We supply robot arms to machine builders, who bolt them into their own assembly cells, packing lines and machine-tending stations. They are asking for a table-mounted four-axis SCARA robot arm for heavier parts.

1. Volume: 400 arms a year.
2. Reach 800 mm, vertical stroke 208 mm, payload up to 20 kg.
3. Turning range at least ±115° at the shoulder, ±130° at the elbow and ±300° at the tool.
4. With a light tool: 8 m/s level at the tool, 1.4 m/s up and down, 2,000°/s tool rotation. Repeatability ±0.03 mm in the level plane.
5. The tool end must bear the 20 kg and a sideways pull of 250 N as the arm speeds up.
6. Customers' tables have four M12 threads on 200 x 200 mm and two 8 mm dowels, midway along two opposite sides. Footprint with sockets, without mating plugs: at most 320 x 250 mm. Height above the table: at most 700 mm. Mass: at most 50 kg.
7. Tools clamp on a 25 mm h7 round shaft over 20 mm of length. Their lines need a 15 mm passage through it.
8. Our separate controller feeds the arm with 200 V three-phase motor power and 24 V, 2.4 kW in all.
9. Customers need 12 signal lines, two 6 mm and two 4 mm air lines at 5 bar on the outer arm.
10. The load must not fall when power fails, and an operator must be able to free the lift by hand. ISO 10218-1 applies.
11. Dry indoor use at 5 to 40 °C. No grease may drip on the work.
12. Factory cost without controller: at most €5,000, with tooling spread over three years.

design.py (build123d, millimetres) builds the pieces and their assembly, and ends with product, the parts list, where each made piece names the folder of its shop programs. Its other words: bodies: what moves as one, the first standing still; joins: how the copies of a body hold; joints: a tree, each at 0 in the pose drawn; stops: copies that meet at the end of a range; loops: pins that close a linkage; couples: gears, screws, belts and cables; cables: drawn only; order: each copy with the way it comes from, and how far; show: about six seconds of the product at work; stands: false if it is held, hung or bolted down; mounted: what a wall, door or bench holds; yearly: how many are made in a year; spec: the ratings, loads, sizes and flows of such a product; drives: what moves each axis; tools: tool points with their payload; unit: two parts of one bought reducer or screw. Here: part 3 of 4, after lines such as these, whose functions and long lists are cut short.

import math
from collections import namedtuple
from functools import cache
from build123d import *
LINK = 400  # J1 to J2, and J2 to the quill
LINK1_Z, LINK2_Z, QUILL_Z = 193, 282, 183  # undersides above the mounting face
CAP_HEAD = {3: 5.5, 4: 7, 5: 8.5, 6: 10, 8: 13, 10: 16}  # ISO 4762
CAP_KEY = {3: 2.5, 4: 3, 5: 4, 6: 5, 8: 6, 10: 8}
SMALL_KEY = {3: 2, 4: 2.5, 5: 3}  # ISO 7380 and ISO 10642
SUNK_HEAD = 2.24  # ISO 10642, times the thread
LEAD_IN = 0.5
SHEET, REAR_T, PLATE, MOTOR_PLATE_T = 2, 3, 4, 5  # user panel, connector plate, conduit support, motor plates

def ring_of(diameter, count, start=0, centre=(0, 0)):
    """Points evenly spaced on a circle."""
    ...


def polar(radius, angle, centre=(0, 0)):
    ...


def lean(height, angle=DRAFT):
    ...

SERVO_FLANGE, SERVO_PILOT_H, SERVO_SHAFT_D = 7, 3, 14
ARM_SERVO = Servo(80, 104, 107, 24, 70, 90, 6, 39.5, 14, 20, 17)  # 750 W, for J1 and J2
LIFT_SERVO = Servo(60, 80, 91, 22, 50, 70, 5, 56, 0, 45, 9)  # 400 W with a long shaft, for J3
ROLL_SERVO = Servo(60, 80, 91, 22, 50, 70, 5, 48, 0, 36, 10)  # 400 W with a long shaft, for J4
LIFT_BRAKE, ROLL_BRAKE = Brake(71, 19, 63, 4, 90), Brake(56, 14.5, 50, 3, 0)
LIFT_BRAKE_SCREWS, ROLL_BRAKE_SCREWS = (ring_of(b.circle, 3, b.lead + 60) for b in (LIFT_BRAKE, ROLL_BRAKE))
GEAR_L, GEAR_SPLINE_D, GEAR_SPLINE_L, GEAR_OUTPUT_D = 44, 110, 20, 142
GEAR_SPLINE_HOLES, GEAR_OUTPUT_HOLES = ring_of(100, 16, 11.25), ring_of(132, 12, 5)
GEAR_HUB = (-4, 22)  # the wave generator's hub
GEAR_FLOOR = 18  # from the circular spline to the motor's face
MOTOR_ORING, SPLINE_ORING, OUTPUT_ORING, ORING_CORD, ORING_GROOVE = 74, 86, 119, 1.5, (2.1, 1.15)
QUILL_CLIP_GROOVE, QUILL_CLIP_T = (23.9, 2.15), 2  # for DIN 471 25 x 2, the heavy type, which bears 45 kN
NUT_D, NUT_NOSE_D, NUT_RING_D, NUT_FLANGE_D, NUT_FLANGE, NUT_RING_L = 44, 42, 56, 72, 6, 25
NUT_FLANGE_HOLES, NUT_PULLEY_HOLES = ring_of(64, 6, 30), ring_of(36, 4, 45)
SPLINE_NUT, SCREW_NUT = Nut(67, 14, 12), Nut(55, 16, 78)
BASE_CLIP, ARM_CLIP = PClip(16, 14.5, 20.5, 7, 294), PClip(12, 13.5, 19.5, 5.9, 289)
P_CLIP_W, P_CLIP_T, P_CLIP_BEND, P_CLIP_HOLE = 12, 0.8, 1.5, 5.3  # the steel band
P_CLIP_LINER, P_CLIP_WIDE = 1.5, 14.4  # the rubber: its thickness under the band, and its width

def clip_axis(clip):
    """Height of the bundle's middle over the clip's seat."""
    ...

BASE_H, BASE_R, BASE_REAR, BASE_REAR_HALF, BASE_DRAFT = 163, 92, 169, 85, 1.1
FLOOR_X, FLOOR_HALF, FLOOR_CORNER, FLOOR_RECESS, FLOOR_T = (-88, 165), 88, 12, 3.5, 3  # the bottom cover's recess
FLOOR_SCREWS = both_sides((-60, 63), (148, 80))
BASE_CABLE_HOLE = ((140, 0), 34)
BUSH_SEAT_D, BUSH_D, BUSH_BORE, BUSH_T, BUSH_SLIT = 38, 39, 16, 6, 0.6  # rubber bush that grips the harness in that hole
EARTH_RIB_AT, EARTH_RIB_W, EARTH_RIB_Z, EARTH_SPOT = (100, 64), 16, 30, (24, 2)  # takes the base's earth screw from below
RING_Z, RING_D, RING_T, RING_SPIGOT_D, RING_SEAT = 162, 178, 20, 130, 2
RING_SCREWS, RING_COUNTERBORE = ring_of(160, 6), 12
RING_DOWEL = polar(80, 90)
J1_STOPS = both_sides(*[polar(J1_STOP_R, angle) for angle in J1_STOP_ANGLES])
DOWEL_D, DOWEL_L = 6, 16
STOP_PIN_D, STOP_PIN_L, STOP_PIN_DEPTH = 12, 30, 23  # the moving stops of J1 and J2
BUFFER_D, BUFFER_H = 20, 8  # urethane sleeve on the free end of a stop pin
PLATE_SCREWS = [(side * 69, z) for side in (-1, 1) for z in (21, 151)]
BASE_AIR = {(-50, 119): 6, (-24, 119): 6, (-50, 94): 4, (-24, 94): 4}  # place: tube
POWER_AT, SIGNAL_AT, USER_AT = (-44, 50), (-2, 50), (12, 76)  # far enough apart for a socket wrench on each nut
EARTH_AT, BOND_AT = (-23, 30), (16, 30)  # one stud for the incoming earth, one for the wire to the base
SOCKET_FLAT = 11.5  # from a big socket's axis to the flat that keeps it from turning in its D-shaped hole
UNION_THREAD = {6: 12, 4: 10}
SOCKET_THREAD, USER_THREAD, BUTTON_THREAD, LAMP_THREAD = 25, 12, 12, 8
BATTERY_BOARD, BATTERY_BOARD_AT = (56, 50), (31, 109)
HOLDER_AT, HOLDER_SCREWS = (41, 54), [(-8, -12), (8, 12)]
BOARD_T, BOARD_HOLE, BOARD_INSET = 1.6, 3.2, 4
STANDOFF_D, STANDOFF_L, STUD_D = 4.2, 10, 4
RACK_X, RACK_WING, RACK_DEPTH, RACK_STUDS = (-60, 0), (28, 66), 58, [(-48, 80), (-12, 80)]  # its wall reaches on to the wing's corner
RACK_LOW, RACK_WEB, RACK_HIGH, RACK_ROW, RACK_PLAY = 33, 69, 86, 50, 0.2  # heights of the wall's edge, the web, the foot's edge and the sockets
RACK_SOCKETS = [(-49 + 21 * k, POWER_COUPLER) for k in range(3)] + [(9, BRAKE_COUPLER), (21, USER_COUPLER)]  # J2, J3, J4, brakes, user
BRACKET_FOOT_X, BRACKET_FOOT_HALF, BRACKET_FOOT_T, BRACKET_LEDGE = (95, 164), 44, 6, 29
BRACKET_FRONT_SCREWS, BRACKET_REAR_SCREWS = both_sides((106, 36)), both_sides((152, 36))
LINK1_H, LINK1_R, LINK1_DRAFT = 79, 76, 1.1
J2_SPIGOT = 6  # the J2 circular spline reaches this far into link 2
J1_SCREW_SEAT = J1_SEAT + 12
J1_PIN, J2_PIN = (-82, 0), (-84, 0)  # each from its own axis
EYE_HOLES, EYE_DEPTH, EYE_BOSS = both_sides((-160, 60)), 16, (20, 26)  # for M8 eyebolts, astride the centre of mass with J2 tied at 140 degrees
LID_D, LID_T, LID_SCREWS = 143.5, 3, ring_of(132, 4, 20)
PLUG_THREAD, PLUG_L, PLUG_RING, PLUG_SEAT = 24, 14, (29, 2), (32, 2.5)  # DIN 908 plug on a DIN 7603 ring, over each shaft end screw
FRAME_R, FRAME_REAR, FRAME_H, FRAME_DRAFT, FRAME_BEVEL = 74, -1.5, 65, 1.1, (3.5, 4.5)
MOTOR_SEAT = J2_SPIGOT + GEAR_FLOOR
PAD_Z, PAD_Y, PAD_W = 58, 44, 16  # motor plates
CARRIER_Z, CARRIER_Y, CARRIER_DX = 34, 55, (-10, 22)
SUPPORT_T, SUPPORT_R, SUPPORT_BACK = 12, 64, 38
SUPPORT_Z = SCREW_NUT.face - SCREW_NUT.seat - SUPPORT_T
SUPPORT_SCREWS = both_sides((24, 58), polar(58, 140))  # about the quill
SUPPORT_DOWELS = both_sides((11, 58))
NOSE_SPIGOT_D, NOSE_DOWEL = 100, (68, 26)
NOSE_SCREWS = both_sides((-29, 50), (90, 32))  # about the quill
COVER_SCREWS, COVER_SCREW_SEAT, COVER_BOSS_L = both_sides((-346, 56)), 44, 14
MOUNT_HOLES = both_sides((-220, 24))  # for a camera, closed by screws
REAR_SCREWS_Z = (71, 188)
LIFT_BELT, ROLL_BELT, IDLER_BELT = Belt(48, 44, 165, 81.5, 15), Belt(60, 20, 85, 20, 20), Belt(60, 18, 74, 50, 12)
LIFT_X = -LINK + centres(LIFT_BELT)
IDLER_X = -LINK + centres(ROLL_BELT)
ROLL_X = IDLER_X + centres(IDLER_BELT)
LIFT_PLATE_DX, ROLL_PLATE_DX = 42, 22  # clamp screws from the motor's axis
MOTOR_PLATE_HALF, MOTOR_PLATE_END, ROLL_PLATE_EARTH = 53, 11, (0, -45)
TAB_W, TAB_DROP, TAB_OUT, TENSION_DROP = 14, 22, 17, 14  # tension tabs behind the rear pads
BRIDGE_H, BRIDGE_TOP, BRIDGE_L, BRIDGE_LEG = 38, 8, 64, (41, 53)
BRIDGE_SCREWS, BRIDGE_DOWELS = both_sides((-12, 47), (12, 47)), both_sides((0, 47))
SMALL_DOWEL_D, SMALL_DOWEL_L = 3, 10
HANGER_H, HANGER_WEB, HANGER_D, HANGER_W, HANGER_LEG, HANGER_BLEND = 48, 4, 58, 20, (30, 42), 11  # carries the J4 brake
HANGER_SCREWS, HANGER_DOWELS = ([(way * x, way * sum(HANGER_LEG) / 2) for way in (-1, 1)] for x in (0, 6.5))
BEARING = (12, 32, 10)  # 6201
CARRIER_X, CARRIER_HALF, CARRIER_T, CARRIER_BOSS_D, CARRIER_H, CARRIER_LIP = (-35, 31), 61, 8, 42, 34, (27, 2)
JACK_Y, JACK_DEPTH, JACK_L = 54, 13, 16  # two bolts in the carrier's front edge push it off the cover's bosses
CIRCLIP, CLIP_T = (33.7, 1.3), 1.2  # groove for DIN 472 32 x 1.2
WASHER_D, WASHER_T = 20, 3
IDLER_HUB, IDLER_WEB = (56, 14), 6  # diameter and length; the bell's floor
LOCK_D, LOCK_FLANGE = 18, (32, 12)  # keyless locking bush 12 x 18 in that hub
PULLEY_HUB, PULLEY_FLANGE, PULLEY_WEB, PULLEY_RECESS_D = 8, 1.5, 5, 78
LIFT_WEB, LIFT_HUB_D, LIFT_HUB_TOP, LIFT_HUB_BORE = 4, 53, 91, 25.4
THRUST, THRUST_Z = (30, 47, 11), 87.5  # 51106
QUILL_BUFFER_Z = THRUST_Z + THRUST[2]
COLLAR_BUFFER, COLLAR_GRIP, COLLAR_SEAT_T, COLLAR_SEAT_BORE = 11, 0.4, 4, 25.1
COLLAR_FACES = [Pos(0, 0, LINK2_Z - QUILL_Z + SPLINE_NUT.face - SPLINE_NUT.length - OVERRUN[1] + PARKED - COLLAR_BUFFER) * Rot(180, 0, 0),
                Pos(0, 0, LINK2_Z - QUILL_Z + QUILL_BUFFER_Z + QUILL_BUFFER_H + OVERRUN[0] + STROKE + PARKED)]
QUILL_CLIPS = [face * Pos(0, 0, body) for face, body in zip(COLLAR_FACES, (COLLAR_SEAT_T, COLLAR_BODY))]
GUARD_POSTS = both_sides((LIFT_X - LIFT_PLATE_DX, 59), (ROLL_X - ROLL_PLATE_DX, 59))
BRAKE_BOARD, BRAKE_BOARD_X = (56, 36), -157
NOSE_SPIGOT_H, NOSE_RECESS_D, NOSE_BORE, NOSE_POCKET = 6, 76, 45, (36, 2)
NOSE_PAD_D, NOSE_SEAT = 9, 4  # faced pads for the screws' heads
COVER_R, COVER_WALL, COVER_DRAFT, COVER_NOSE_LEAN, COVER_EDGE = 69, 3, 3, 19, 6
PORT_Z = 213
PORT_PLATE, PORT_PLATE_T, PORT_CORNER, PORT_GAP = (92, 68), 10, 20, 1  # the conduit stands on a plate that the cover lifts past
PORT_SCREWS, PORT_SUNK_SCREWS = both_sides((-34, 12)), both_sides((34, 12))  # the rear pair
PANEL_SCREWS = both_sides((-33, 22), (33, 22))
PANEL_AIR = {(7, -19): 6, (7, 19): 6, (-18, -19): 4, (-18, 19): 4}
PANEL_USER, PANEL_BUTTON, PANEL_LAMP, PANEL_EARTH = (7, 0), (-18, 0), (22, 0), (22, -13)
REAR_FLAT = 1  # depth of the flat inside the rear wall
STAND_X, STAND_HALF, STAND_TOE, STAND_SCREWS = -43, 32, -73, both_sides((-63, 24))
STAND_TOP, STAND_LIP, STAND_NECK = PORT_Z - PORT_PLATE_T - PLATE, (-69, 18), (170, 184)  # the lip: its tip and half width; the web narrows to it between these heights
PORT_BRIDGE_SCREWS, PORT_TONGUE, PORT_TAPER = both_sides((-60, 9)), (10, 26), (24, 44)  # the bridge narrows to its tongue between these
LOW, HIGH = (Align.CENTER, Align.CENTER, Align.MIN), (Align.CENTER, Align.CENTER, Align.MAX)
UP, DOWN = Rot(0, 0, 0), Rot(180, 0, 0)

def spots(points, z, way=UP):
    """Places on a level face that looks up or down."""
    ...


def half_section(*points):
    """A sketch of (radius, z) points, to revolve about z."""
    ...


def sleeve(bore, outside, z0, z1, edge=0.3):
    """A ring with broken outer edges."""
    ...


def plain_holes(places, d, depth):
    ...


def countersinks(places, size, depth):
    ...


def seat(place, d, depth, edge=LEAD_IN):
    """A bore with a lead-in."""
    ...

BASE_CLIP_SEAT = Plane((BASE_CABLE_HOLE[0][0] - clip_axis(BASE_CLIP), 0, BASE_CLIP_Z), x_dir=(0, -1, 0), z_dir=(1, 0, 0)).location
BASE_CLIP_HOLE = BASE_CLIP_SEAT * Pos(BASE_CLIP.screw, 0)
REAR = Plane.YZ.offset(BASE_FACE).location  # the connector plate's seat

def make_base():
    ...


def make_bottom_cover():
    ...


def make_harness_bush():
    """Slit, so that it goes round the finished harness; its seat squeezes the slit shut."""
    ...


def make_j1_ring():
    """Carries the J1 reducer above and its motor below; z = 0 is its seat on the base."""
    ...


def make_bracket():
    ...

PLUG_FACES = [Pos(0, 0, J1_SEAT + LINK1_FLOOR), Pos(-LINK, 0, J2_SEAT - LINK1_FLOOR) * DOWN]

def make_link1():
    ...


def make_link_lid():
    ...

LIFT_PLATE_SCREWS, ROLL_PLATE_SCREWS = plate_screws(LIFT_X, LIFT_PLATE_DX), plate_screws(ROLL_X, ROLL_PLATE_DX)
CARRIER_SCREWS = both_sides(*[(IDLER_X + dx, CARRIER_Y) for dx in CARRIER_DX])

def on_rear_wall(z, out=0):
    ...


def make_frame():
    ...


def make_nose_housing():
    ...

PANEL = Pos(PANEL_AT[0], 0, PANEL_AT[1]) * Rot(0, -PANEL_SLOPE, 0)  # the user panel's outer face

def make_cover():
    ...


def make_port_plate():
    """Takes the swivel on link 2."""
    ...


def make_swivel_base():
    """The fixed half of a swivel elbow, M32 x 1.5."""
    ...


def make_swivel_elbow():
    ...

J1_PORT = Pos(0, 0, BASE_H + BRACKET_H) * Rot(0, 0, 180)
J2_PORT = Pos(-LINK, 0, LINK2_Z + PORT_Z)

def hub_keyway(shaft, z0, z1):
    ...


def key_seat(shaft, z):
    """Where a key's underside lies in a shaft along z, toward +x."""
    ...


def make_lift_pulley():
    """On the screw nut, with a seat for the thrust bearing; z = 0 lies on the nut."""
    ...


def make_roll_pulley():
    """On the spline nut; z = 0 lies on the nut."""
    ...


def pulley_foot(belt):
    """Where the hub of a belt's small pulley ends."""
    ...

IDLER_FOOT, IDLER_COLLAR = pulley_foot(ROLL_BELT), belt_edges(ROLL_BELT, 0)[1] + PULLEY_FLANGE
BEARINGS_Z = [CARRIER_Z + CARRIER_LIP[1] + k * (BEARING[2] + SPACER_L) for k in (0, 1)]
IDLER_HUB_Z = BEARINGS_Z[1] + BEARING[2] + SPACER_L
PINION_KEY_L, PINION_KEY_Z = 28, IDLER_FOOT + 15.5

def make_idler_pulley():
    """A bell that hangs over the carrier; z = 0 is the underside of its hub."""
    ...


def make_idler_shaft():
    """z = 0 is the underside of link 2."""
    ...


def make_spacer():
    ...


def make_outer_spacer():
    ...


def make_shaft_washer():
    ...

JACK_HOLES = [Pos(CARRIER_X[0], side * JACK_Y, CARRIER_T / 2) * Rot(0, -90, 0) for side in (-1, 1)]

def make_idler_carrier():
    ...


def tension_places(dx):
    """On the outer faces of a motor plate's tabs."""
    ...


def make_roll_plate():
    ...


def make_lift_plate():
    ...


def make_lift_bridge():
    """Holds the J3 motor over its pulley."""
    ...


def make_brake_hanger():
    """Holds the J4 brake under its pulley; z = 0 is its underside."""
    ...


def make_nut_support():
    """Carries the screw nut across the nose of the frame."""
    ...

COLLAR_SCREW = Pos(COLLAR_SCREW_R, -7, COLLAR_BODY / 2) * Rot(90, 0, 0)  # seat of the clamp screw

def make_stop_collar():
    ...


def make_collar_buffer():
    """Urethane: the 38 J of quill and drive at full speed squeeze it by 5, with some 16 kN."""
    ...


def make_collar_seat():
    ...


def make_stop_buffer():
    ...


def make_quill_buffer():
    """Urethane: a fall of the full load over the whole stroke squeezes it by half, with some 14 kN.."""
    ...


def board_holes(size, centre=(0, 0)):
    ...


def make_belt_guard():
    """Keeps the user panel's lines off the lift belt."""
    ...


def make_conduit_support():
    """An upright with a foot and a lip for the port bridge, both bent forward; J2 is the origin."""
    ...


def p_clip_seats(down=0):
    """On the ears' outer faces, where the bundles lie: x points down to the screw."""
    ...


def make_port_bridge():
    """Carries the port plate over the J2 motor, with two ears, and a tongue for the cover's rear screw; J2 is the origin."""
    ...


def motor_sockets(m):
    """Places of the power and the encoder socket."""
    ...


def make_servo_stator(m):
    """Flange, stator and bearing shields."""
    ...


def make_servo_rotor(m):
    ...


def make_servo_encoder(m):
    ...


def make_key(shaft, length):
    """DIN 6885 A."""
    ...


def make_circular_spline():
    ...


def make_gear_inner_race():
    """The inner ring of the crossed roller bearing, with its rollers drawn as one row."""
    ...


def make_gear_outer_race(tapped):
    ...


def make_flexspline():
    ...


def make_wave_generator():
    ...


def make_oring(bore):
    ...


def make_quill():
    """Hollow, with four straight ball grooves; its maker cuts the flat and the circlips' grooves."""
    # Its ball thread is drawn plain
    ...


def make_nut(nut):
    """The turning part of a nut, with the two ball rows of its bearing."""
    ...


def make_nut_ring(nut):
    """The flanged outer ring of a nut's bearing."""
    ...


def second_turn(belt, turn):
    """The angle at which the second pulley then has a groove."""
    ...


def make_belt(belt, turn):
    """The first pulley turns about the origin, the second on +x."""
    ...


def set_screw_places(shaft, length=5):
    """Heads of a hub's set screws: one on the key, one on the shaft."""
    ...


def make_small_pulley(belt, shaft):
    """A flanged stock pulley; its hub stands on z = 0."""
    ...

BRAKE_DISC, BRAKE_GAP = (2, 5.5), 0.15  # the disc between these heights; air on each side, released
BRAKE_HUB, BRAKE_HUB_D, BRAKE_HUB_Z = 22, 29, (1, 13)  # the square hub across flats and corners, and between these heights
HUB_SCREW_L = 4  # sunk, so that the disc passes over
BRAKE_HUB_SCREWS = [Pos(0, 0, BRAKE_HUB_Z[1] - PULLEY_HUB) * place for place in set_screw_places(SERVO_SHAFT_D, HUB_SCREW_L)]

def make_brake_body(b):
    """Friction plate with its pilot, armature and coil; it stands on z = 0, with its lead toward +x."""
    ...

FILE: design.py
def make_brake_disc(b):
    with BuildPart() as part:
        with Locations((0, 0, BRAKE_DISC[0] + BRAKE_GAP)):
            Cylinder(b.circle / 2 - 5, BRAKE_DISC[1] - BRAKE_DISC[0] - 2 * BRAKE_GAP, align=LOW)
        Box(BRAKE_HUB + 0.06, BRAKE_HUB + 0.06, BRAKE_DISC[1], rotation=(0, 0, 45), align=LOW, mode=Mode.SUBTRACT)
    return part.part


def make_brake_hub():
    """Keyed and screwed fast to the motor's shaft; the disc floats on it."""
    low, high = BRAKE_HUB_Z
    with BuildPart() as part:
        add(sleeve(0, BRAKE_HUB_D, low, high, LEAD_IN))
        Box(BRAKE_HUB, BRAKE_HUB, high, rotation=(0, 0, 45), align=LOW, mode=Mode.INTERSECT)
        seat(Pos(0, 0, high), SERVO_SHAFT_D, high)
        hub_keyway(SERVO_SHAFT_D, low, high)
        plain_holes([place * Pos(0, 0, 5) for place in BRAKE_HUB_SCREWS], 4, 10)
    return part.part


def make_locking_bush():
    """Four screws draw its cones together, which then grip shaft and hub; it is drawn as one"""
    (flange_d, flange_h), length = LOCK_FLANGE, IDLER_HUB[1]
    with BuildPart() as part:
        add(sleeve(BEARING[0] - 0.02, LOCK_D, 0, length + 1))
        add(sleeve(BEARING[0] - 0.02, flange_d, length, length + flange_h))
        with Locations(*spots(ring_of(flange_d - 8, 4), length + flange_h)):
            add(make_cap_screw(4, 6))
    return part.part


def thrust_balls(play):
    with BuildPart() as part:
        with Locations((0, 0, THRUST[2] / 2)):
            Torus((THRUST[0] + THRUST[1]) / 4, 3 + play)
    return part.part


def make_thrust_cup():
    """The lower washer, the balls drawn as one row, and the cap that keeps the upper washer in."""
    r, high = THRUST[1] / 2, THRUST[2] - 1
    with BuildPart() as part:
        revolve(half_section((16, 0), (r - 0.5, 0), (r, 0.5), (r, high), (r - 1.2, high), (r - 1.2, high - 0.5), (r - 0.5, high - 0.5), (r - 0.5, 3.75), (16, 3.75)), Axis.Z)
        add(thrust_balls(0))
    return part.part


def make_thrust_washer():
    bore, r, high = THRUST[0] / 2, THRUST[1] / 2, THRUST[2]
    with BuildPart() as part:
        revolve(half_section((bore, high - 3.75), (r - 0.56, high - 3.75), (r - 0.56, high - 1.56), (r - 1.3, high - 1.56), (r - 1.3, high), (bore, high)), Axis.Z)
        add(thrust_balls(0.03), mode=Mode.SUBTRACT)
    return part.part


def make_bearing_inner():
    with BuildPart() as part:
        add(sleeve(BEARING[0], 18.4, 0, BEARING[2], 0.1))
    return part.part


def make_bearing_outer():
    with BuildPart() as part:
        add(sleeve(18.6, BEARING[1], 0, BEARING[2]))
    return part.part


def make_circlip():
    """DIN 472 32 x 1.2."""
    r = CIRCLIP[0] / 2
    with BuildPart() as part:
        with BuildSketch():
            Circle(r)
            with Locations((0, -0.6)):
                Circle(r - 2.6, mode=Mode.SUBTRACT)
            with Locations(*[polar(r - 2.9, a) for a in (246, 294)]):
                Circle(2.6)
                Circle(1.25, mode=Mode.SUBTRACT)
            Rectangle(6.6, 2 * r, align=(Align.CENTER, Align.MAX), mode=Mode.SUBTRACT)
        extrude(amount=CLIP_T)
    return part.part


def make_quill_circlip():
    """DIN 471 25 x 2."""
    r = QUILL_CLIP_GROOVE[0] / 2
    with BuildPart() as part:
        with BuildSketch():
            with Locations((0, 0.9)):
                Circle(r + 3.5)
            with Locations(*[polar(r + 3.1, a) for a in (250, 290)]):
                Circle(3.2)
                Circle(1, mode=Mode.SUBTRACT)
            Circle(r, mode=Mode.SUBTRACT)
            Rectangle(4.4, 4 * r, align=(Align.CENTER, Align.MAX), mode=Mode.SUBTRACT)
        extrude(amount=QUILL_CLIP_T)
    return part.part


# ---------------------------------------------------------------- bought: fasteners
def shank(size, length, top=0):
    return [(size / 2, top), (size / 2, 0.12 * size - length), (0.38 * size, -length), (0, -length)]


def hexagon(across, z0, z1, mode=Mode.ADD):
    with BuildSketch(Plane.XY.offset(z0)) as sketch:
        RegularPolygon(across / 2, 6, major_radius=False)
    extrude(sketch.sketch, z1 - z0, mode=mode)


def make_cap_screw(size, length):
    r = CAP_HEAD[size] / 2
    with BuildPart() as part:
        revolve(half_section((0, size), (r - size / 10, size), (r, 0.9 * size), (r, 0), *shank(size, length)), Axis.Z)
        hexagon(CAP_KEY[size], 0.45 * size, size, Mode.SUBTRACT)
    return part.part


def make_button_screw(size, length):
    r, high = 0.95 * size, 0.55 * size
    with BuildPart() as part:
        with BuildSketch(Plane.XZ):
            with BuildLine():
                Polyline((0.39 * size, high), (0, high), *shank(size, length)[::-1], (r, 0), (r, 0.15 * high))
                RadiusArc((0.39 * size, high), (r, 0.15 * high), 1.2 * size)
            make_face()
        revolve(axis=Axis.Z)
        hexagon(SMALL_KEY[size], 0.35 * high, high, Mode.SUBTRACT)
    return part.part


def make_sunk_screw(size, length):
    r = SUNK_HEAD * size / 2
    with BuildPart() as part:
        revolve(half_section((0, 0), (r, 0), *shank(size, length, size / 2 - r)), Axis.Z)
        hexagon(SMALL_KEY[size], -0.4 * size, 0, Mode.SUBTRACT)
    return part.part


def make_hex_bolt(size, length):
    with BuildPart() as part:
        revolve(half_section((0, 0), *shank(size, length)), Axis.Z)
        hexagon(CAP_HEAD[size], 0, 0.7 * size)
    return part.part


def make_set_screw(size, length):
    with BuildPart() as part:
        revolve(half_section((0, 0), *shank(size, length)), Axis.Z)
        hexagon(size / 2, -2, 0, Mode.SUBTRACT)
    return part.part


def make_hex_nut(bore, across, high):
    with BuildPart() as part:
        hexagon(across, 0, high)
        Cylinder(bore / 2, high, align=LOW, mode=Mode.SUBTRACT)
    return part.part


def make_tube(bore, outside, z0, z1):
    """Washers, sealing rings, inserts, standoffs and studs."""
    with BuildPart() as part:
        revolve(half_section((bore / 2, z0), (outside / 2, z0), (outside / 2, z1), (bore / 2, z1)), Axis.Z)
    return part.part


def make_dowel(d, length):
    with BuildPart() as part:
        add(sleeve(0, d, 0, length, min(d / 10, 0.6)))
    return part.part


POST_M = 4  # both threads, major diameter
POST_PITCH = 0.7  # thread pitch
POST_L = 40  # length of the hexagon, the height that it gives
POST_STUD = 8  # stud length
POST_AF = 7  # width across flats
POST_DEPTH = 8  # female thread depth


def make_post_standoff():
    up, down = (Align.CENTER, Align.CENTER, Align.MIN), (Align.CENTER, Align.CENTER, Align.MAX)
    with BuildPart() as standoff:
        Cylinder(0.59 * POST_AF, POST_L, align=up)
        chamfer(standoff.edges().filter_by(GeomType.CIRCLE), 0.08 * POST_AF)  # turned ends, which cut the hexagon's corners
        with BuildSketch():
            RegularPolygon(POST_AF / 2, 6, major_radius=False, rotation=30)
        extrude(amount=POST_L, mode=Mode.INTERSECT)
        with Locations((0, 0, POST_L)):
            Cylinder(POST_M / 2, POST_DEPTH, align=down, mode=Mode.SUBTRACT)  # female thread, at its major diameter
        Cylinder(POST_M / 2 - 0.65 * POST_PITCH, 1.5 * POST_PITCH, align=down)  # undercut
        with Locations((0, 0, -1.5 * POST_PITCH)):
            Cylinder(POST_M / 2, POST_STUD - 1.5 * POST_PITCH, align=down)  # stud
        chamfer(standoff.edges().group_by(Axis.Z)[0], 0.6 * POST_PITCH)
    return standoff.part


SPRING_WASHER_D, SPRING_WASHER_T, SPRING_WASHER_W = 7.6, 0.9, 1.5


def make_spring_washer():
    """DIN 127 B M4, pressed flat."""
    with BuildPart() as part:
        add(make_tube(SPRING_WASHER_D - 2 * SPRING_WASHER_W, SPRING_WASHER_D, 0, SPRING_WASHER_T))
        with Locations(Pos(SPRING_WASHER_D / 2, 0, SPRING_WASHER_T / 2) * Rot(30, 0, 0)):  # the slanting split
            Box(SPRING_WASHER_D / 2, 0.3, 4 * SPRING_WASHER_T, mode=Mode.SUBTRACT)
    return part.part


def make_p_clip_band(clip):
    r, b = clip.d / 2 + P_CLIP_LINER + P_CLIP_T / 2, P_CLIP_BEND + P_CLIP_T / 2  # to the middle of the band: the loop, the upper leg's bend
    zl, zu = r + P_CLIP_T / 2, 1.5 * P_CLIP_T + 0.2
    fall = math.asin((zl - zu - b) / (r + b))
    xb = (r + b) * math.cos(fall)
    deg = math.degrees(fall)
    with BuildPart() as band:
        with BuildLine(Plane.XZ) as path:
            Line((clip.end, P_CLIP_T / 2), (0, P_CLIP_T / 2))
            CenterArc((0, zl), r, -90, -270 - deg)
            CenterArc((xb, zu + b), b, 180 - deg, 90 + deg)
            Line((xb, zu), (clip.end, zu))
        with BuildSketch(Plane(origin=(clip.end, 0, P_CLIP_T / 2), x_dir=(0, 1, 0), z_dir=(-1, 0, 0))):
            Rectangle(P_CLIP_W, P_CLIP_T)
        sweep(path=path.line)
        with Locations((clip.screw, 0)):
            Cylinder(P_CLIP_HOLE / 2, 10, mode=Mode.SUBTRACT)
        fillet(band.edges().filter_by(Axis.Z).group_by(Axis.X)[-1], 0.4 * P_CLIP_W)  # the legs' rounded ends
    return band.part


def make_p_clip_liner(clip):
    with BuildPart() as liner:
        with BuildSketch(Plane.YZ) as channel:  # a channel that grips the band's edges
            with Locations((0, (P_CLIP_T + P_CLIP_LINER - 0.8) / 2)):
                Rectangle(P_CLIP_WIDE, P_CLIP_T + P_CLIP_LINER + 0.8)
            with Locations((0, P_CLIP_T / 2)):
                Rectangle(P_CLIP_W + 0.1, P_CLIP_T + 0.1, mode=Mode.SUBTRACT)
            with Locations((0, -0.5)):
                Rectangle(P_CLIP_W - 4, 1.2, mode=Mode.SUBTRACT)
        extrude(amount=clip.run)
        revolve(channel.sketch, axis=Axis((0, 0, clip_axis(clip)), (0, 1, 0)), revolution_arc=clip.arc)
        split(bisect_by=Plane.XY)  # the screw presses the lips flat on the face below
    return liner.part


def make_screw_plug():
    """DIN 908 M24 x 1.5."""
    with BuildPart() as part:
        revolve(half_section((0, 4), (14, 4), (14.5, 3.5), (14.5, 0), (PLUG_THREAD / 2, 0), (PLUG_THREAD / 2, 1 - PLUG_L),
                             (PLUG_THREAD / 2 - 1, -PLUG_L), (0, -PLUG_L)), Axis.Z)
        hexagon(12, -3.5, 4, Mode.SUBTRACT)
    return part.part


# ---------------------------------------------------------------- bought: fittings and electrics; the panel's face is z = 0
UNION_HEAD, UNION_TAIL, SOCKET_TAIL, USER_TAIL, BUTTON_TAIL, LAMP_TAIL = 10, 16, 14, 14, 18, 18
CELL = (14.3, 50.3)  # AA

def make_air_union(tube):
    thread = UNION_THREAD[tube]
    with BuildPart() as part:
        revolve(half_section((0, UNION_HEAD), (tube / 2 + 2, UNION_HEAD), (tube / 2 + 2, UNION_HEAD - 2), (thread / 2, UNION_HEAD - 2),
                             (thread / 2, 3 - UNION_TAIL), (tube / 2 + 2, 3 - UNION_TAIL), (tube / 2 + 2, -UNION_TAIL), (0, -UNION_TAIL)), Axis.Z)
        hexagon(thread + 1, 0, UNION_HEAD - 3)
        plain_holes(spots([(0, 0)], UNION_HEAD), tube, UNION_HEAD + UNION_TAIL)
    return part.part


def make_blanking_plug(tube):
    with BuildPart() as part:
        revolve(half_section((0, -10), (tube / 2, -10), (tube / 2, 3), (1.5, 4), (1.5, 7), (3.5, 8), (3.5, 11), (0, 11)), Axis.Z)
    return part.part


POWER_PINS = ring_of(12, 11) + ring_of(6, 5) + [(0, 0)]  # four motors with four cores each, and the earth
SIGNAL_PINS = ring_of(13, 14) + ring_of(8, 9) + ring_of(3, 3)  # 16 for the encoders, 4 for brakes and lamp, 6 spare


def make_round_socket(pins, keys):
    """Power and signal connector; their keys differ, so that the plugs can't be swapped."""
    r = SOCKET_THREAD / 2
    with BuildPart() as part:
        revolve(half_section((0, -SOCKET_TAIL), (r - 1, -SOCKET_TAIL), (r, 1 - SOCKET_TAIL), (r, 0), (15, 0), (15, 18), (14, 22), (11, 25), (9, 25), (9, 12), (0, 12)), Axis.Z)
        with Locations((0, SOCKET_FLAT)):
            Box(SOCKET_THREAD, SOCKET_THREAD, SOCKET_TAIL, align=(Align.CENTER, Align.MIN, Align.MAX), mode=Mode.SUBTRACT)
        with Locations(*[Rot(0, 0, angle) * Pos(0, 8.5, 12) for angle in keys]):
            Box(2.5, 2, 11, align=LOW)
        with Locations(*spots(pins, 12)):
            Cylinder(0.7, 8, align=LOW)
    return part.part


def make_user_socket():
    r = USER_THREAD / 2
    with BuildPart() as part:
        revolve(half_section((0, -USER_TAIL), (r - 1, -USER_TAIL), (r, 1 - USER_TAIL), (r, 0), (7, 0), (7, 9), (5.5, 9), (5.5, 2), (4, 2), (4, 8), (0, 8)), Axis.Z)
        with Locations((0, 3.6, 2)):
            Box(1.5, 1.5, 7, align=LOW, mode=Mode.SUBTRACT)
    return part.part


COUPLER_FLANGE, COUPLER_BARB, COUPLER_LATCH = (1.5, 2), (0.6, 4), (4, 2.5, 9)


def make_line_plug(c):
    """A snap-in socket with its coded, latching plug; the pair is drawn as one"""
    (rim, flange_t), (barb, ramp), catch = COUPLER_FLANGE, COUPLER_BARB, -SHEET - 0.1
    with BuildPart() as part:
        with BuildSketch(Plane.XY.offset(-c.tail)):
            RectangleRounded(c.w, c.h, 0.8)
        extrude(amount=c.tail + c.plug)
        Box(c.w + 2 * rim, c.h + 2 * rim, flange_t, align=LOW)
        with BuildSketch(Plane.XZ):
            Polygon((-c.w / 2 - barb, catch), (-c.w / 2, catch - ramp), (c.w / 2, catch - ramp), (c.w / 2 + barb, catch), align=None)
        extrude(amount=c.h / 4, both=True)
        with Locations((0, -c.h / 2, c.plug - 1)):
            Box(*COUPLER_LATCH, align=(Align.CENTER, Align.MAX, Align.MAX))
    return part.part


def make_brake_button():
    r = BUTTON_THREAD / 2
    with BuildPart() as part:
        revolve(half_section((0, -BUTTON_TAIL), (r - 1, -BUTTON_TAIL), (r - 1, -12), (r, -12), (r, 0), (7, 0), (7, 0.7), (6.2, 1.5), (4.6, 1.5),
                             (4.6, 0.5), (4.5, 0.5), (4.5, 1.8), (0, 1.8)), Axis.Z)
    return part.part


def make_lamp():
    r = LAMP_THREAD / 2
    with BuildPart() as part:
        revolve(half_section((0, -LAMP_TAIL), (r - 1, -LAMP_TAIL), (r - 1, -12), (r, -12), (r, 0), (5.5, 0), (5.5, 1), (5, 1.5), (2.5, 1.5), (1.8, 2.5), (0, 2.5)), Axis.Z)
    return part.part


CELL_PLACES = [Pos(x, -CELL[1] / 2, 3 + CELL[0] / 2) * Rot(-90, 0, 0) for x, _ in HOLDER_SCREWS]


def make_cell():
    r, length = CELL[0] / 2, CELL[1]
    with BuildPart() as part:
        revolve(half_section((0, 0), (r - 0.4, 0), (r, 0.5), (r, length - 1.7), (r - 0.4, length - 1.2), (2.55, length - 1.2), (2.55, length), (0, length)), Axis.Z)
    return part.part


def make_cell_holder():
    """Two troughs whose lips snap over the cells."""
    with BuildPart() as part:
        Box(33, CELL[1] + 4, 12.5, align=LOW)
        with Locations(*CELL_PLACES):
            Cylinder(CELL[0] / 2, CELL[1], align=LOW, mode=Mode.SUBTRACT)
        with Locations(*spots(HOLDER_SCREWS, 3)):
            Cylinder(3.5, 10, align=LOW, mode=Mode.SUBTRACT)
        countersinks(spots(HOLDER_SCREWS, 3), 3, 3)
    return part.part


TERMINAL_T, TERMINAL_END = 0.8, (0, -8.5, 12)


def make_ring_terminal():
    """Its barrel is bent up, so that the wire leaves along the stud."""
    with BuildPart() as part:
        Cylinder(4, TERMINAL_T, align=LOW)
        Box(4, -TERMINAL_END[1], TERMINAL_T, align=(Align.CENTER, Align.MAX, Align.MIN))
        with Locations(TERMINAL_END):
            Cylinder(2.2, TERMINAL_END[2], align=HIGH)
        Cylinder(2.15, TERMINAL_T, align=LOW, mode=Mode.SUBTRACT)
    return part.part


# ---------------------------------------------------------------- where everything sits
ORIGIN = Pos(0, 0, 0)
RING, BRACKET, SHOULDER = Pos(0, 0, RING_Z), Pos(0, 0, BASE_H), Pos(0, 0, LINK1_Z)
ELBOW = SHOULDER * Pos(-LINK, 0)  # under link 1, on J2
ARM = Pos(-LINK, 0, LINK2_Z)
NOSE, QUILL = ARM * Pos(-LINK, 0), Pos(-2 * LINK, 0, QUILL_Z)
LIDS = [SHOULDER * Pos(0, 0, LINK1_H - LID_T), ELBOW * Pos(0, 0, LID_T) * DOWN]
FLOOR = Pos(0, 0, FLOOR_RECESS) * DOWN
J1_GEAR, J2_GEAR = RING * Pos(0, 0, RING_SEAT), ARM * Pos(0, 0, J2_SPIGOT) * DOWN
J1_MOTOR, J2_MOTOR = J1_GEAR * Pos(0, 0, -GEAR_FLOOR), ARM * Pos(0, 0, MOTOR_SEAT) * Rot(0, 0, -90) * DOWN
J1_WAVE, J2_WAVE = (motor * Pos(0, 0, GEAR_FLOOR) for motor in (J1_MOTOR, J2_MOTOR))
STOP_PLACES = [SHOULDER * Pos(*J1_PIN) * DOWN, ARM * Pos(*J2_PIN) * DOWN]

SPLINE_FACE, SCREW_FACE, SUPPORT = (NOSE * Pos(0, 0, z) for z in (SPLINE_NUT.face, SCREW_NUT.face, SUPPORT_Z))
(COLLAR_SEAT, COLLAR), STOP_BEARING = [QUILL * face for face in COLLAR_FACES], NOSE * Pos(0, 0, THRUST_Z)

IDLER_TURN = second_turn(ROLL_BELT, 0)
IDLER = ARM * Pos(IDLER_X, 0) * Rot(0, 0, IDLER_TURN)
CARRIER, LIFT_PLATE, ROLL_PLATE = (ARM * Pos(x, 0, z) for x, z in ((IDLER_X, CARRIER_Z), (LIFT_X, PAD_Z), (ROLL_X, PAD_Z)))
J3_FACE, J4_FACE = LIFT_PLATE * Pos(0, 0, MOTOR_PLATE_T + BRIDGE_H), ROLL_PLATE * Pos(0, 0, MOTOR_PLATE_T)
J3_TURN, J4_TURN = Rot(0, 0, second_turn(LIFT_BELT, 0) - 6 * 360 / LIFT_BELT.second), Rot(0, 0, second_turn(IDLER_BELT, IDLER_TURN))
J3_MOTOR, J3_ROTOR = J3_FACE * Rot(0, 0, -90) * DOWN, J3_FACE * J3_TURN * DOWN
J4_MOTOR, J4_ROTOR = J4_FACE * Rot(0, 0, 90) * DOWN, J4_FACE * J4_TURN * DOWN
HANGER = ROLL_PLATE * Pos(0, 0, -HANGER_H)
J3_BRAKE, J4_BRAKE = LIFT_PLATE * Rot(0, 0, LIFT_BRAKE.lead) * DOWN, HANGER * Pos(0, 0, HANGER_WEB) * Rot(0, 0, ROLL_BRAKE.lead)
J3_HUB, J4_HUB = LIFT_PLATE * J3_TURN * DOWN, HANGER * Pos(0, 0, HANGER_WEB) * J4_TURN
J3_PULLEY = ARM * Pos(LIFT_X, 0, pulley_foot(LIFT_BELT)) * J3_TURN
J4_PULLEY = ARM * Pos(ROLL_X, 0, pulley_foot(IDLER_BELT)) * J4_TURN
GUARD = ARM * Pos(0, 0, PAD_Z + POST_L)
IDLER_PINION = IDLER * Pos(0, 0, IDLER_FOOT)
MOTORS = [(J1_MOTOR, ARM_SERVO, (-90, 90)), (J2_MOTOR, ARM_SERVO, (90, 90)), (J3_MOTOR, LIFT_SERVO, (180, 180)), (J4_MOTOR, ROLL_SERVO, (90, 90))]
MOTOR_PLUGS = [motor * socket * Rot(0, 0, turn) for motor, m, turns in MOTORS for socket, turn in zip(motor_sockets(m), turns)]

PANEL_FACE, REAR_FACE, PORT_FACE = ARM * PANEL, REAR * Pos(0, 0, REAR_T), ARM * Pos(0, 0, PORT_Z)
BATTERY_PCB = REAR * Pos(*BATTERY_BOARD_AT, REAR_T - STANDOFF_L) * DOWN
BRAKE_PCB = GUARD * Pos(BRAKE_BOARD_X, 0, STANDOFF_L) * Rot(0, 0, 90)
HOLDER = REAR * Pos(*HOLDER_AT) * DOWN
EARTHS = [REAR * Pos(*EARTH_AT) * DOWN, J4_FACE * Pos(*ROLL_PLATE_EARTH), PANEL_FACE * Pos(*PANEL_EARTH, -SHEET) * DOWN * Rot(0, 0, 180), REAR * Pos(*BOND_AT) * DOWN]
BASE_EARTH = Pos(*EARTH_RIB_AT, EARTH_RIB_Z) * DOWN * Rot(0, 0, 180)
LINE_PLUGS = [REAR * Pos(x, RACK_ROW, -RACK_DEPTH) * DOWN for x, _ in RACK_SOCKETS]
PLUG_SEATS = [SHOULDER * face * Pos(0, 0, -PLUG_SEAT[1]) for face in PLUG_FACES]
WASHER_M5, TENSION_L, STUD_L, LOCK_NUT = (5.3, 10, 0, 1), 20, 12, (4, 7, 3.2)
TOOTHED_M4, TOOTHED_M5 = (4.3, 8, 0, 0.5), (5.3, 10, 0, 0.6)
PANEL_NUTS = {8: (0.75, 11, 3), 10: (1, 14, 3), 12: (1, 14, 2), 25: (1.5, 30, 3.5)}  # by thread: pitch, across flats, height


def on(place, points, z=0, way=UP):
    return [place * spot for spot in spots(points, z, way)]


def raised(places, z):
    return [place * Pos(0, 0, z) for place in places]


def behind(places):
    """The far side of the connector plate or the user panel, for the nuts."""
    return [place * Pos(0, 0, -(REAR_T if place.position.X > 0 else SHEET)) * DOWN for place in places]


def motor_screws(motor, m):
    return on(motor, ring_of(m.circle, 4, 45), -SERVO_FLANGE, DOWN)


def motor_key(rotor, m):
    return rotor * key_seat(SERVO_SHAFT_D, m.key_from + m.key / 2)


def air(places, tube):
    return [at for at in places if places[at] == tube]


def tension(plate, dx, out=PAD_W / 2 + lean(TENSION_DROP + 1.5) + TENSION_L - TAB_OUT - MOTOR_PLATE_T):
    """A tension screw's tip bears on the pad."""
    return raised([plate * place for place in tension_places(dx)], out)


JACKS = [CARRIER * hole for hole in JACK_HOLES]
JACK_OUT = IDLER_X + CARRIER_X[0] - COVER_SCREWS[0][0] - COVER_BOSS_L / 2 - lean(FRAME_H - CARRIER_Z) - 0.7 * 4  # the heads bear on the bosses
CLAMPS = {"Carrier": on(ARM, CARRIER_SCREWS, CARRIER_Z + CARRIER_T), "J3 plate": on(ARM, LIFT_PLATE_SCREWS, PAD_Z + MOTOR_PLATE_T),
          "J4 plate": on(ARM, ROLL_PLATE_SCREWS, PAD_Z + MOTOR_PLATE_T)}
SHAFT_ENDS, BRACKET_SEATS = raised([J1_WAVE, J2_WAVE], GEAR_HUB[1]), on(BRACKET, BRACKET_FRONT_SCREWS, BRACKET_FOOT_T)
UNIONS = {tube: on(REAR, air(BASE_AIR, tube), 0, DOWN) + on(PANEL_FACE, air(PANEL_AIR, tube)) for tube in UNION_THREAD}
ROUND_SOCKETS, USER_SOCKETS = on(REAR_FACE, [POWER_AT, SIGNAL_AT]), [REAR_FACE * Pos(*USER_AT), PANEL_FACE * Pos(*PANEL_USER)]
P_CLIPS = [ARM * place for place in p_clip_seats()]
*P_CLIP_LEGS, BASE_CLIP_LEGS = raised([ARM * place for place in p_clip_seats(ARM_CLIP.screw)] + [BASE_CLIP_HOLE], 2 * P_CLIP_T + 0.2)
# Each earth stud takes one wire: a toothed washer on the bare sheet, the terminal, a spring washer and the nut.
TERMINALS, RACK_SEATS = raised(EARTHS, TOOTHED_M4[-1]) + [BASE_EARTH], on(REAR, RACK_STUDS, -SHEET, DOWN)
BUTTON, LAMP = PANEL_FACE * Pos(*PANEL_BUTTON), PANEL_FACE * Pos(*PANEL_LAMP)
BOARD_POSTS = on(BATTERY_PCB, board_holes(BATTERY_BOARD)) + on(BRAKE_PCB, board_holes(BRAKE_BOARD))

CAP, ROUND, SUNK, HEX, GRUB = "ISO4762", "ISO7380", "ISO10642", "ISO4017", "ISO4026"
SCREWS = {  # standard, thread, length, places; all that turn with a shaft or sit in a drive go in with medium threadlocker
    "J1 spline screw": (CAP, 5, 20, on(J1_MOTOR, GEAR_SPLINE_HOLES, 6, DOWN)),
    "J1 motor screw": (CAP, 6, 16, motor_screws(J1_MOTOR, ARM_SERVO)),
    "Ring screw": (CAP, 8, 20, on(RING, RING_SCREWS, RING_T - RING_COUNTERBORE)),
    "J1 stop bolt": (CAP, 10, 16, on(RING, J1_STOPS, RING_T)),
    "Bracket screw": (CAP, 5, 16, raised(BRACKET_SEATS, TOOTHED_M5[-1])),
    "Earth screw": (CAP, 4, 8, raised([BASE_EARTH], TERMINAL_T + TOOTHED_M4[-1])),
    "Bracket sunk screw": (SUNK, 5, 16, on(BRACKET, BRACKET_REAR_SCREWS, BRACKET_FOOT_T)),
    "J1 output screw": (CAP, 5, 25, on(SHOULDER, GEAR_OUTPUT_HOLES, J1_SCREW_SEAT)),
    "Lid screw": (SUNK, 3, 8, [place for lid in LIDS for place in on(lid, LID_SCREWS, LID_T)]),
    "Bottom screw": (SUNK, 3, 8, on(FLOOR, FLOOR_SCREWS, FLOOR_T)),
    "Eyebolt plug": (GRUB, 8, 10, on(SHOULDER, EYE_HOLES, LINK1_H)),
    "Shaft end screw": (CAP, 5, 14, raised(SHAFT_ENDS, WASHER_T)),
    "J2 output screw": (CAP, 5, 35, on(J2_GEAR, GEAR_OUTPUT_HOLES, GEAR_SPLINE_L, DOWN)),
    "J2 spline screw": (CAP, 5, 20, on(ARM, GEAR_SPLINE_HOLES, MOTOR_SEAT - 8)),
    "J2 motor screw": (CAP, 6, 16, motor_screws(J2_MOTOR, ARM_SERVO)),
    "Nose screw": (CAP, 4, 12, on(NOSE, NOSE_SCREWS, -NOSE_SEAT, DOWN)),
    "Camera hole screw": (ROUND, 4, 8, on(ARM, MOUNT_HOLES, 0, DOWN)),
    "Spline flange screw": (CAP, 4, 14, on(SPLINE_FACE, NUT_FLANGE_HOLES, NUT_FLANGE - SPLINE_NUT.seat)),
    "Screw flange screw": (CAP, 4, 16, on(SCREW_FACE, NUT_FLANGE_HOLES, NUT_FLANGE - SCREW_NUT.seat)),
    "Roll pulley screw": (CAP, 5, 14, on(SPLINE_FACE, NUT_PULLEY_HOLES, PULLEY_WEB)),
    "Lift pulley screw": (CAP, 5, 12, on(SCREW_FACE, NUT_PULLEY_HOLES, LIFT_WEB)),
    "Support screw": (CAP, 5, 20, on(SUPPORT, SUPPORT_SCREWS, SUPPORT_T)),
    "Collar screw": (CAP, 4, 16, [COLLAR * COLLAR_SCREW]),
    "Carrier screw": (CAP, 5, 20, raised(CLAMPS["Carrier"], WASHER_M5[-1])),
    "J3 plate screw": (CAP, 5, 16, raised(CLAMPS["J3 plate"], WASHER_M5[-1])),
    "J4 plate screw": (CAP, 5, 16, raised(CLAMPS["J4 plate"], WASHER_M5[-1])),
    "J3 tension screw": (HEX, 4, TENSION_L, tension(LIFT_PLATE, LIFT_PLATE_DX)),
    "J4 tension screw": (HEX, 4, TENSION_L, tension(ROLL_PLATE, ROLL_PLATE_DX)),
    "Carrier jack screw": (HEX, 4, JACK_L, raised(JACKS, JACK_OUT)),
    "J3 motor screw": (CAP, 5, 14, motor_screws(J3_MOTOR, LIFT_SERVO)),
    "J4 motor screw": (CAP, 5, 12, motor_screws(J4_MOTOR, ROLL_SERVO)),
    "Bridge screw": (CAP, 5, 14, on(LIFT_PLATE, BRIDGE_SCREWS, 0, DOWN)),
    "J3 brake screw": (CAP, 4, 25, on(LIFT_PLATE, LIFT_BRAKE_SCREWS, -LIFT_BRAKE.length, DOWN)),
    "J4 brake screw": (CAP, 3, 18, on(HANGER, ROLL_BRAKE_SCREWS, HANGER_WEB + ROLL_BRAKE.length)),
    "Hanger screw": (CAP, 5, 14, on(ROLL_PLATE, HANGER_SCREWS, MOTOR_PLATE_T)),
    "J3 set screw": (GRUB, 4, 5, [J3_PULLEY * place for place in set_screw_places(SERVO_SHAFT_D)]),
    "J4 set screw": (GRUB, 4, 5, [J4_PULLEY * place for place in set_screw_places(SERVO_SHAFT_D)]),
    "Idler set screw": (GRUB, 4, 5, [IDLER_PINION * place for place in set_screw_places(BEARING[0])]),
    "J3 hub screw": (GRUB, 4, HUB_SCREW_L, [J3_HUB * place for place in BRAKE_HUB_SCREWS]),
    "J4 hub screw": (GRUB, 4, HUB_SCREW_L, [J4_HUB * place for place in BRAKE_HUB_SCREWS]),
    "Guard screw": (ROUND, 4, 8, on(GUARD, GUARD_POSTS, SHEET)),
    "P-clip screw": (ROUND, 5, 8, raised(P_CLIP_LEGS, WASHER_M5[-1])),
    "Base clip screw": (CAP, 5, 12, raised([BASE_CLIP_LEGS], WASHER_M5[-1])),
    "Port bridge screw": (ROUND, 5, 10, on(ARM, PORT_BRIDGE_SCREWS, STAND_TOP + PLATE)),
    "Conduit support screw": (CAP, 6, 16, on(ARM, STAND_SCREWS, MOTOR_SEAT + PLATE)),
    "Cover screw": (CAP, 4, 30, on(ARM, COVER_SCREWS, COVER_SCREW_SEAT, DOWN)),
    "Port screw": (ROUND, 4, 16, on(PORT_FACE, PORT_SCREWS)),
    "Port sunk screw": (SUNK, 4, 16, on(PORT_FACE, PORT_SUNK_SCREWS)),
    "Cover rear screw": (ROUND, 4, 10, [ARM * on_rear_wall(z, COVER_WALL + REAR_FLAT) for z in REAR_SCREWS_Z]),
    "Panel screw": (ROUND, 3, 6, on(PANEL_FACE, PANEL_SCREWS)),
    "Plate screw": (ROUND, 4, 10, on(REAR_FACE, PLATE_SCREWS)),
    "Board screw": (ROUND, 3, 6, raised(BOARD_POSTS, BOARD_T)),
    "Holder screw": (SUNK, 3, 6, on(HOLDER, HOLDER_SCREWS, 3)),
}
PLACES = {name: row[-1] for name, row in SCREWS.items()} | {
    "Link lid": LIDS, "Stop buffer": STOP_PLACES, "Stop pin": raised(STOP_PLACES, BUFFER_H - STOP_PIN_L), "Shaft washer": SHAFT_ENDS,
    "Stop collar": [COLLAR], "Collar seat": [COLLAR_SEAT], "Collar buffer": raised([COLLAR_SEAT], -COLLAR_BUFFER), "Quill circlip": [QUILL * clip for clip in QUILL_CLIPS],
    "Brake hub": [J3_HUB, J4_HUB], "Guard post": on(ARM, GUARD_POSTS, PAD_Z),
    "P-clip band": P_CLIPS, "P-clip liner": P_CLIPS, "P-clip washer": P_CLIP_LEGS,
    "Base clip band": [BASE_CLIP_SEAT], "Base clip liner": [BASE_CLIP_SEAT], "Base clip washer": [BASE_CLIP_LEGS],
    "Small dowel": on(LIFT_PLATE, BRIDGE_DOWELS, 1) + on(ROLL_PLATE, HANGER_DOWELS, MOTOR_PLATE_T - 1, DOWN),
    "Power line plug": LINE_PLUGS[:3], "Brake line plug": LINE_PLUGS[3:4], "User line plug": LINE_PLUGS[4:],
    "Bracket washer": BRACKET_SEATS, "Earth washer": EARTHS + raised([BASE_EARTH], TERMINAL_T), "Carrier lock nut": JACKS,
    "Spacer": [IDLER * Pos(0, 0, z + BEARING[2]) for z in BEARINGS_Z],
    "Bearing inner ring": [IDLER * Pos(0, 0, z) for z in BEARINGS_Z],
    "Bearing outer ring": [IDLER * Pos(0, 0, z) for z in BEARINGS_Z],
    "Spline O-ring": raised([J1_GEAR, J2_GEAR], ORING_GROOVE[1] / 2),
    "Output O-ring": raised([J1_GEAR, J2_GEAR], GEAR_L - ORING_GROOVE[1] / 2),
    "Dowel": on(RING, [RING_DOWEL], -DOWEL_L / 2) + on(SUPPORT, SUPPORT_DOWELS, -DOWEL_L / 2) + on(NOSE, [NOSE_DOWEL], NOSE_SPIGOT_H - DOWEL_L),
    "Motor O-ring": raised([J1_MOTOR, J2_MOTOR], ORING_GROOVE[1] / 2),
    "Sealing ring": PLUG_SEATS, "Screw plug": raised(PLUG_SEATS, PLUG_RING[1]),
    "Power plug": MOTOR_PLUGS[::2], "Encoder plug": MOTOR_PLUGS[1::2],
    "Earth stud": [place * Pos(0, 0, -t) for place, t in zip(EARTHS, (REAR_T, MOTOR_PLATE_T, SHEET, REAR_T))],
    "Earth terminal": TERMINALS, "Earth spring washer": raised(TERMINALS[:-1], TERMINAL_T), "Earth nut": raised(TERMINALS[:-1], TERMINAL_T + SPRING_WASHER_T),
    "Rack stud": on(REAR, RACK_STUDS, REAR_T, DOWN), "Rack washer": RACK_SEATS, "Rack nut": raised(RACK_SEATS, TOOTHED_M4[-1]),
    "Carrier washer": CLAMPS["Carrier"], "J3 plate washer": CLAMPS["J3 plate"], "J4 plate washer": CLAMPS["J4 plate"],
    "J3 lock nut": tension(LIFT_PLATE, LIFT_PLATE_DX, 0), "J4 lock nut": tension(ROLL_PLATE, ROLL_PLATE_DX, 0),
    "Cover insert": on(ARM, COVER_SCREWS, FRAME_H, DOWN), "Panel insert": on(PANEL_FACE, PANEL_SCREWS, -SHEET),
    "Standoff": raised(BOARD_POSTS, -STANDOFF_L),
    "Air union 6": UNIONS[6], "Air union 4": UNIONS[4], "Union nut 6": behind(UNIONS[6]), "Union nut 4": behind(UNIONS[4]),
    "Blanking plug 6": on(REAR, air(BASE_AIR, 6), UNION_TAIL), "Blanking plug 4": on(REAR, air(BASE_AIR, 4), UNION_TAIL),
    "Power socket": ROUND_SOCKETS[:1], "Signal socket": ROUND_SOCKETS[1:], "Socket nut": behind(ROUND_SOCKETS), "User socket": USER_SOCKETS, "Panel nut": behind(USER_SOCKETS + [BUTTON]),
    "Cell": [HOLDER * place for place in CELL_PLACES],
    "Swivel base": [J1_PORT, J2_PORT], "Swivel elbow": [J1_PORT, J2_PORT],
}
SCREW_SHAPES = {CAP: make_cap_screw, ROUND: make_button_screw, SUNK: make_sunk_screw, HEX: make_hex_bolt, GRUB: make_set_screw}


def placed(name, piece):
    return [place * piece for place in PLACES[name]]


def screws(name):
    standard, size, length, _ = SCREWS[name]
    return placed(name, SCREW_SHAPES[standard](size, length))


def panel_nut(thread):
    return make_hex_nut(thread, *PANEL_NUTS[thread][1:])


if __name__ == "__main__":
    arm_stator, arm_rotor, arm_encoder = make_servo_stator(ARM_SERVO), make_servo_rotor(ARM_SERVO), make_servo_encoder(ARM_SERVO)
    circular_spline, inner_race, flexspline, wave = make_circular_spline(), make_gear_inner_race(), make_flexspline(), make_wave_generator()
    arm_key, washer, nut = make_key(SERVO_SHAFT_D, ARM_SERVO.key), make_tube(*WASHER_M5), make_hex_nut(*LOCK_NUT)
    stud, toothed = make_tube(0, STUD_D, 0, STUD_L), make_tube(*TOOTHED_M4)
    assembly = Compound(children=[
        ORIGIN * make_base(),  # Base-1
        FLOOR * make_bottom_cover(),  # Bottom cover-1
        Pos(*BASE_CABLE_HOLE[0], BASE_H - BUSH_T) * make_harness_bush(),  # Harness bush-1
        RING * make_j1_ring(),  # J1 ring-1
        BRACKET * make_bracket(),  # Bracket-1
        SHOULDER * make_link1(),  # Link 1-1
        *placed("Link lid", make_link_lid()),  # Link lid
        ARM * make_frame(),  # Link 2 frame-1
        ARM * make_cover(),  # Cover-1
        NOSE * make_nose_housing(),  # Nose housing-1
        *placed("Stop buffer", make_stop_buffer()),  # Stop buffer
        *placed("Shaft washer", make_shaft_washer()),  # Shaft washer
        *placed("Stop pin", make_dowel(STOP_PIN_D, STOP_PIN_L)),  # Stop pin
        *placed("Dowel", make_dowel(DOWEL_D, DOWEL_L)),  # Dowel
        *placed("Small dowel", make_dowel(SMALL_DOWEL_D, SMALL_DOWEL_L)),  # Small dowel

        J1_MOTOR * arm_stator,  # J1 stator-1
        J1_MOTOR * arm_rotor,  # J1 rotor-1
        J1_MOTOR * arm_encoder,  # J1 encoder-1
        motor_key(J1_MOTOR, ARM_SERVO) * arm_key,  # J1 key-1
        J1_GEAR * circular_spline,  # J1 circular spline-1
        J1_GEAR * inner_race,  # J1 inner race-1
        J1_GEAR * make_gear_outer_race(True),  # J1 outer race-1
        J1_GEAR * flexspline,  # J1 flexspline-1
        J1_WAVE * wave,  # J1 wave generator-1
        J2_MOTOR * arm_stator,  # J2 stator-1
        J2_MOTOR * arm_rotor,  # J2 rotor-1
        J2_MOTOR * arm_encoder,  # J2 encoder-1
        motor_key(J2_MOTOR, ARM_SERVO) * arm_key,  # J2 key-1
        J2_GEAR * circular_spline,  # J2 circular spline-1
        J2_GEAR * inner_race,  # J2 inner race-1
        J2_GEAR * make_gear_outer_race(False),  # J2 outer race-1
        J2_GEAR * flexspline,  # J2 flexspline-1
        J2_WAVE * wave,  # J2 wave generator-1
        *placed("Spline O-ring", make_oring(SPLINE_ORING)),  # Spline O-ring
        *placed("Output O-ring", make_oring(OUTPUT_ORING)),  # Output O-ring
        *placed("Motor O-ring", make_oring(MOTOR_ORING)),  # Motor O-ring
        *placed("Sealing ring", make_tube(PLUG_THREAD + 0.3, PLUG_RING[0], 0, PLUG_RING[1])),  # Sealing ring
        *placed("Screw plug", make_screw_plug()),  # Screw plug

        QUILL * make_quill(),  # Quill-1
        SPLINE_FACE * make_nut(SPLINE_NUT),  # Spline nut-1
        SPLINE_FACE * make_nut_ring(SPLINE_NUT),  # Spline nut ring-1
        SCREW_FACE * make_nut(SCREW_NUT),  # Screw nut-1
        SCREW_FACE * make_nut_ring(SCREW_NUT),  # Screw nut ring-1
        SUPPORT * make_nut_support(),  # Nut support-1
        *placed("Stop collar", make_stop_collar()),  # Stop collar
        *placed("Collar buffer", make_collar_buffer()),  # Collar buffer
        *placed("Collar seat", make_collar_seat()),  # Collar seat
        *placed("Quill circlip", make_quill_circlip()),  # Quill circlip
        STOP_BEARING * make_thrust_cup(),  # Stop bearing cup-1
        STOP_BEARING * make_thrust_washer(),  # Stop bearing washer-1

        NOSE * Pos(0, 0, QUILL_BUFFER_Z) * make_quill_buffer(),  # Quill buffer-1

        SCREW_FACE * make_lift_pulley(),  # Lift pulley-1
        NOSE * Pos(0, 0, LIFT_BELT.z) * make_belt(LIFT_BELT, 0),  # Lift belt-1
        LIFT_PLATE * make_lift_plate(),  # J3 motor plate-1
        LIFT_PLATE * Pos(0, 0, MOTOR_PLATE_T) * make_lift_bridge(),  # J3 motor bridge-1
        J3_MOTOR * make_servo_stator(LIFT_SERVO),  # J3 stator-1
        J3_ROTOR * make_servo_rotor(LIFT_SERVO),  # J3 rotor-1
        J3_MOTOR * make_servo_encoder(LIFT_SERVO),  # J3 encoder-1
        motor_key(J3_ROTOR, LIFT_SERVO) * make_key(SERVO_SHAFT_D, LIFT_SERVO.key),  # J3 key-1
        J3_PULLEY * make_small_pulley(LIFT_BELT, SERVO_SHAFT_D),  # J3 motor pulley-1
        J3_BRAKE * make_brake_body(LIFT_BRAKE),  # J3 brake body-1
        J3_HUB * make_brake_disc(LIFT_BRAKE),  # J3 brake disc-1
        *placed("Brake hub", make_brake_hub()),  # Brake hub
        GUARD * make_belt_guard(),  # Belt guard-1
        *placed("Guard post", make_post_standoff()),  # Guard post

        SPLINE_FACE * make_roll_pulley(),  # Roll pulley-1
        NOSE * Pos(0, 0, ROLL_BELT.z) * make_belt(ROLL_BELT, 0),  # Roll belt-1
        CARRIER * make_idler_carrier(),  # Idler carrier-1
        IDLER * make_idler_shaft(),  # Idler shaft-1
        *placed("Bearing inner ring", make_bearing_inner()),  # Bearing inner ring
        *placed("Bearing outer ring", make_bearing_outer()),  # Bearing outer ring
        *placed("Spacer", make_spacer()),  # Spacer
        PLACES["Spacer"][0] * make_outer_spacer(),  # Outer spacer-1
        IDLER * Pos(0, 0, BEARINGS_Z[1] + BEARING[2]) * make_circlip(),  # Circlip-1
        IDLER * key_seat(BEARING[0], PINION_KEY_Z) * make_key(BEARING[0], PINION_KEY_L),  # Pinion key-1
        IDLER * Pos(0, 0, IDLER_HUB_Z) * make_locking_bush(),  # Locking bush-1
        IDLER_PINION * make_small_pulley(ROLL_BELT, BEARING[0]),  # Idler pinion-1
        IDLER * Pos(0, 0, IDLER_HUB_Z) * make_idler_pulley(),  # Idler pulley-1
        ARM * Pos(IDLER_X, 0, IDLER_BELT.z) * make_belt(IDLER_BELT, IDLER_TURN),  # Idler belt-1
        ROLL_PLATE * make_roll_plate(),  # J4 motor plate-1
        J4_MOTOR * make_servo_stator(ROLL_SERVO),  # J4 stator-1
        J4_ROTOR * make_servo_rotor(ROLL_SERVO),  # J4 rotor-1
        J4_MOTOR * make_servo_encoder(ROLL_SERVO),  # J4 encoder-1
        motor_key(J4_ROTOR, ROLL_SERVO) * make_key(SERVO_SHAFT_D, ROLL_SERVO.key),  # J4 key-1
        J4_PULLEY * make_small_pulley(IDLER_BELT, SERVO_SHAFT_D),  # J4 motor pulley-1
        HANGER * make_brake_hanger(),  # Brake hanger-1
        J4_BRAKE * make_brake_body(ROLL_BRAKE),  # J4 brake body-1
        J4_HUB * make_brake_disc(ROLL_BRAKE),  # J4 brake disc-1

        ARM * make_conduit_support(),  # Conduit support-1
        ARM * make_port_bridge(),  # Port bridge-1
        *placed("P-clip band", make_p_clip_band(ARM_CLIP)),  # P-clip band
        *placed("P-clip liner", make_p_clip_liner(ARM_CLIP)),  # P-clip liner
        *placed("P-clip washer", washer),  # P-clip washer
        *placed("Base clip band", make_p_clip_band(BASE_CLIP)),  # Base clip band
        *placed("Base clip liner", make_p_clip_liner(BASE_CLIP)),  # Base clip liner
        *placed("Base clip washer", washer),  # Base clip washer
        PORT_FACE * Pos(0, 0, -PORT_PLATE_T) * make_port_plate(),  # Port plate-1
        *placed("Swivel base", make_swivel_base()),  # Swivel base
        *placed("Swivel elbow", make_swivel_elbow()),  # Swivel elbow
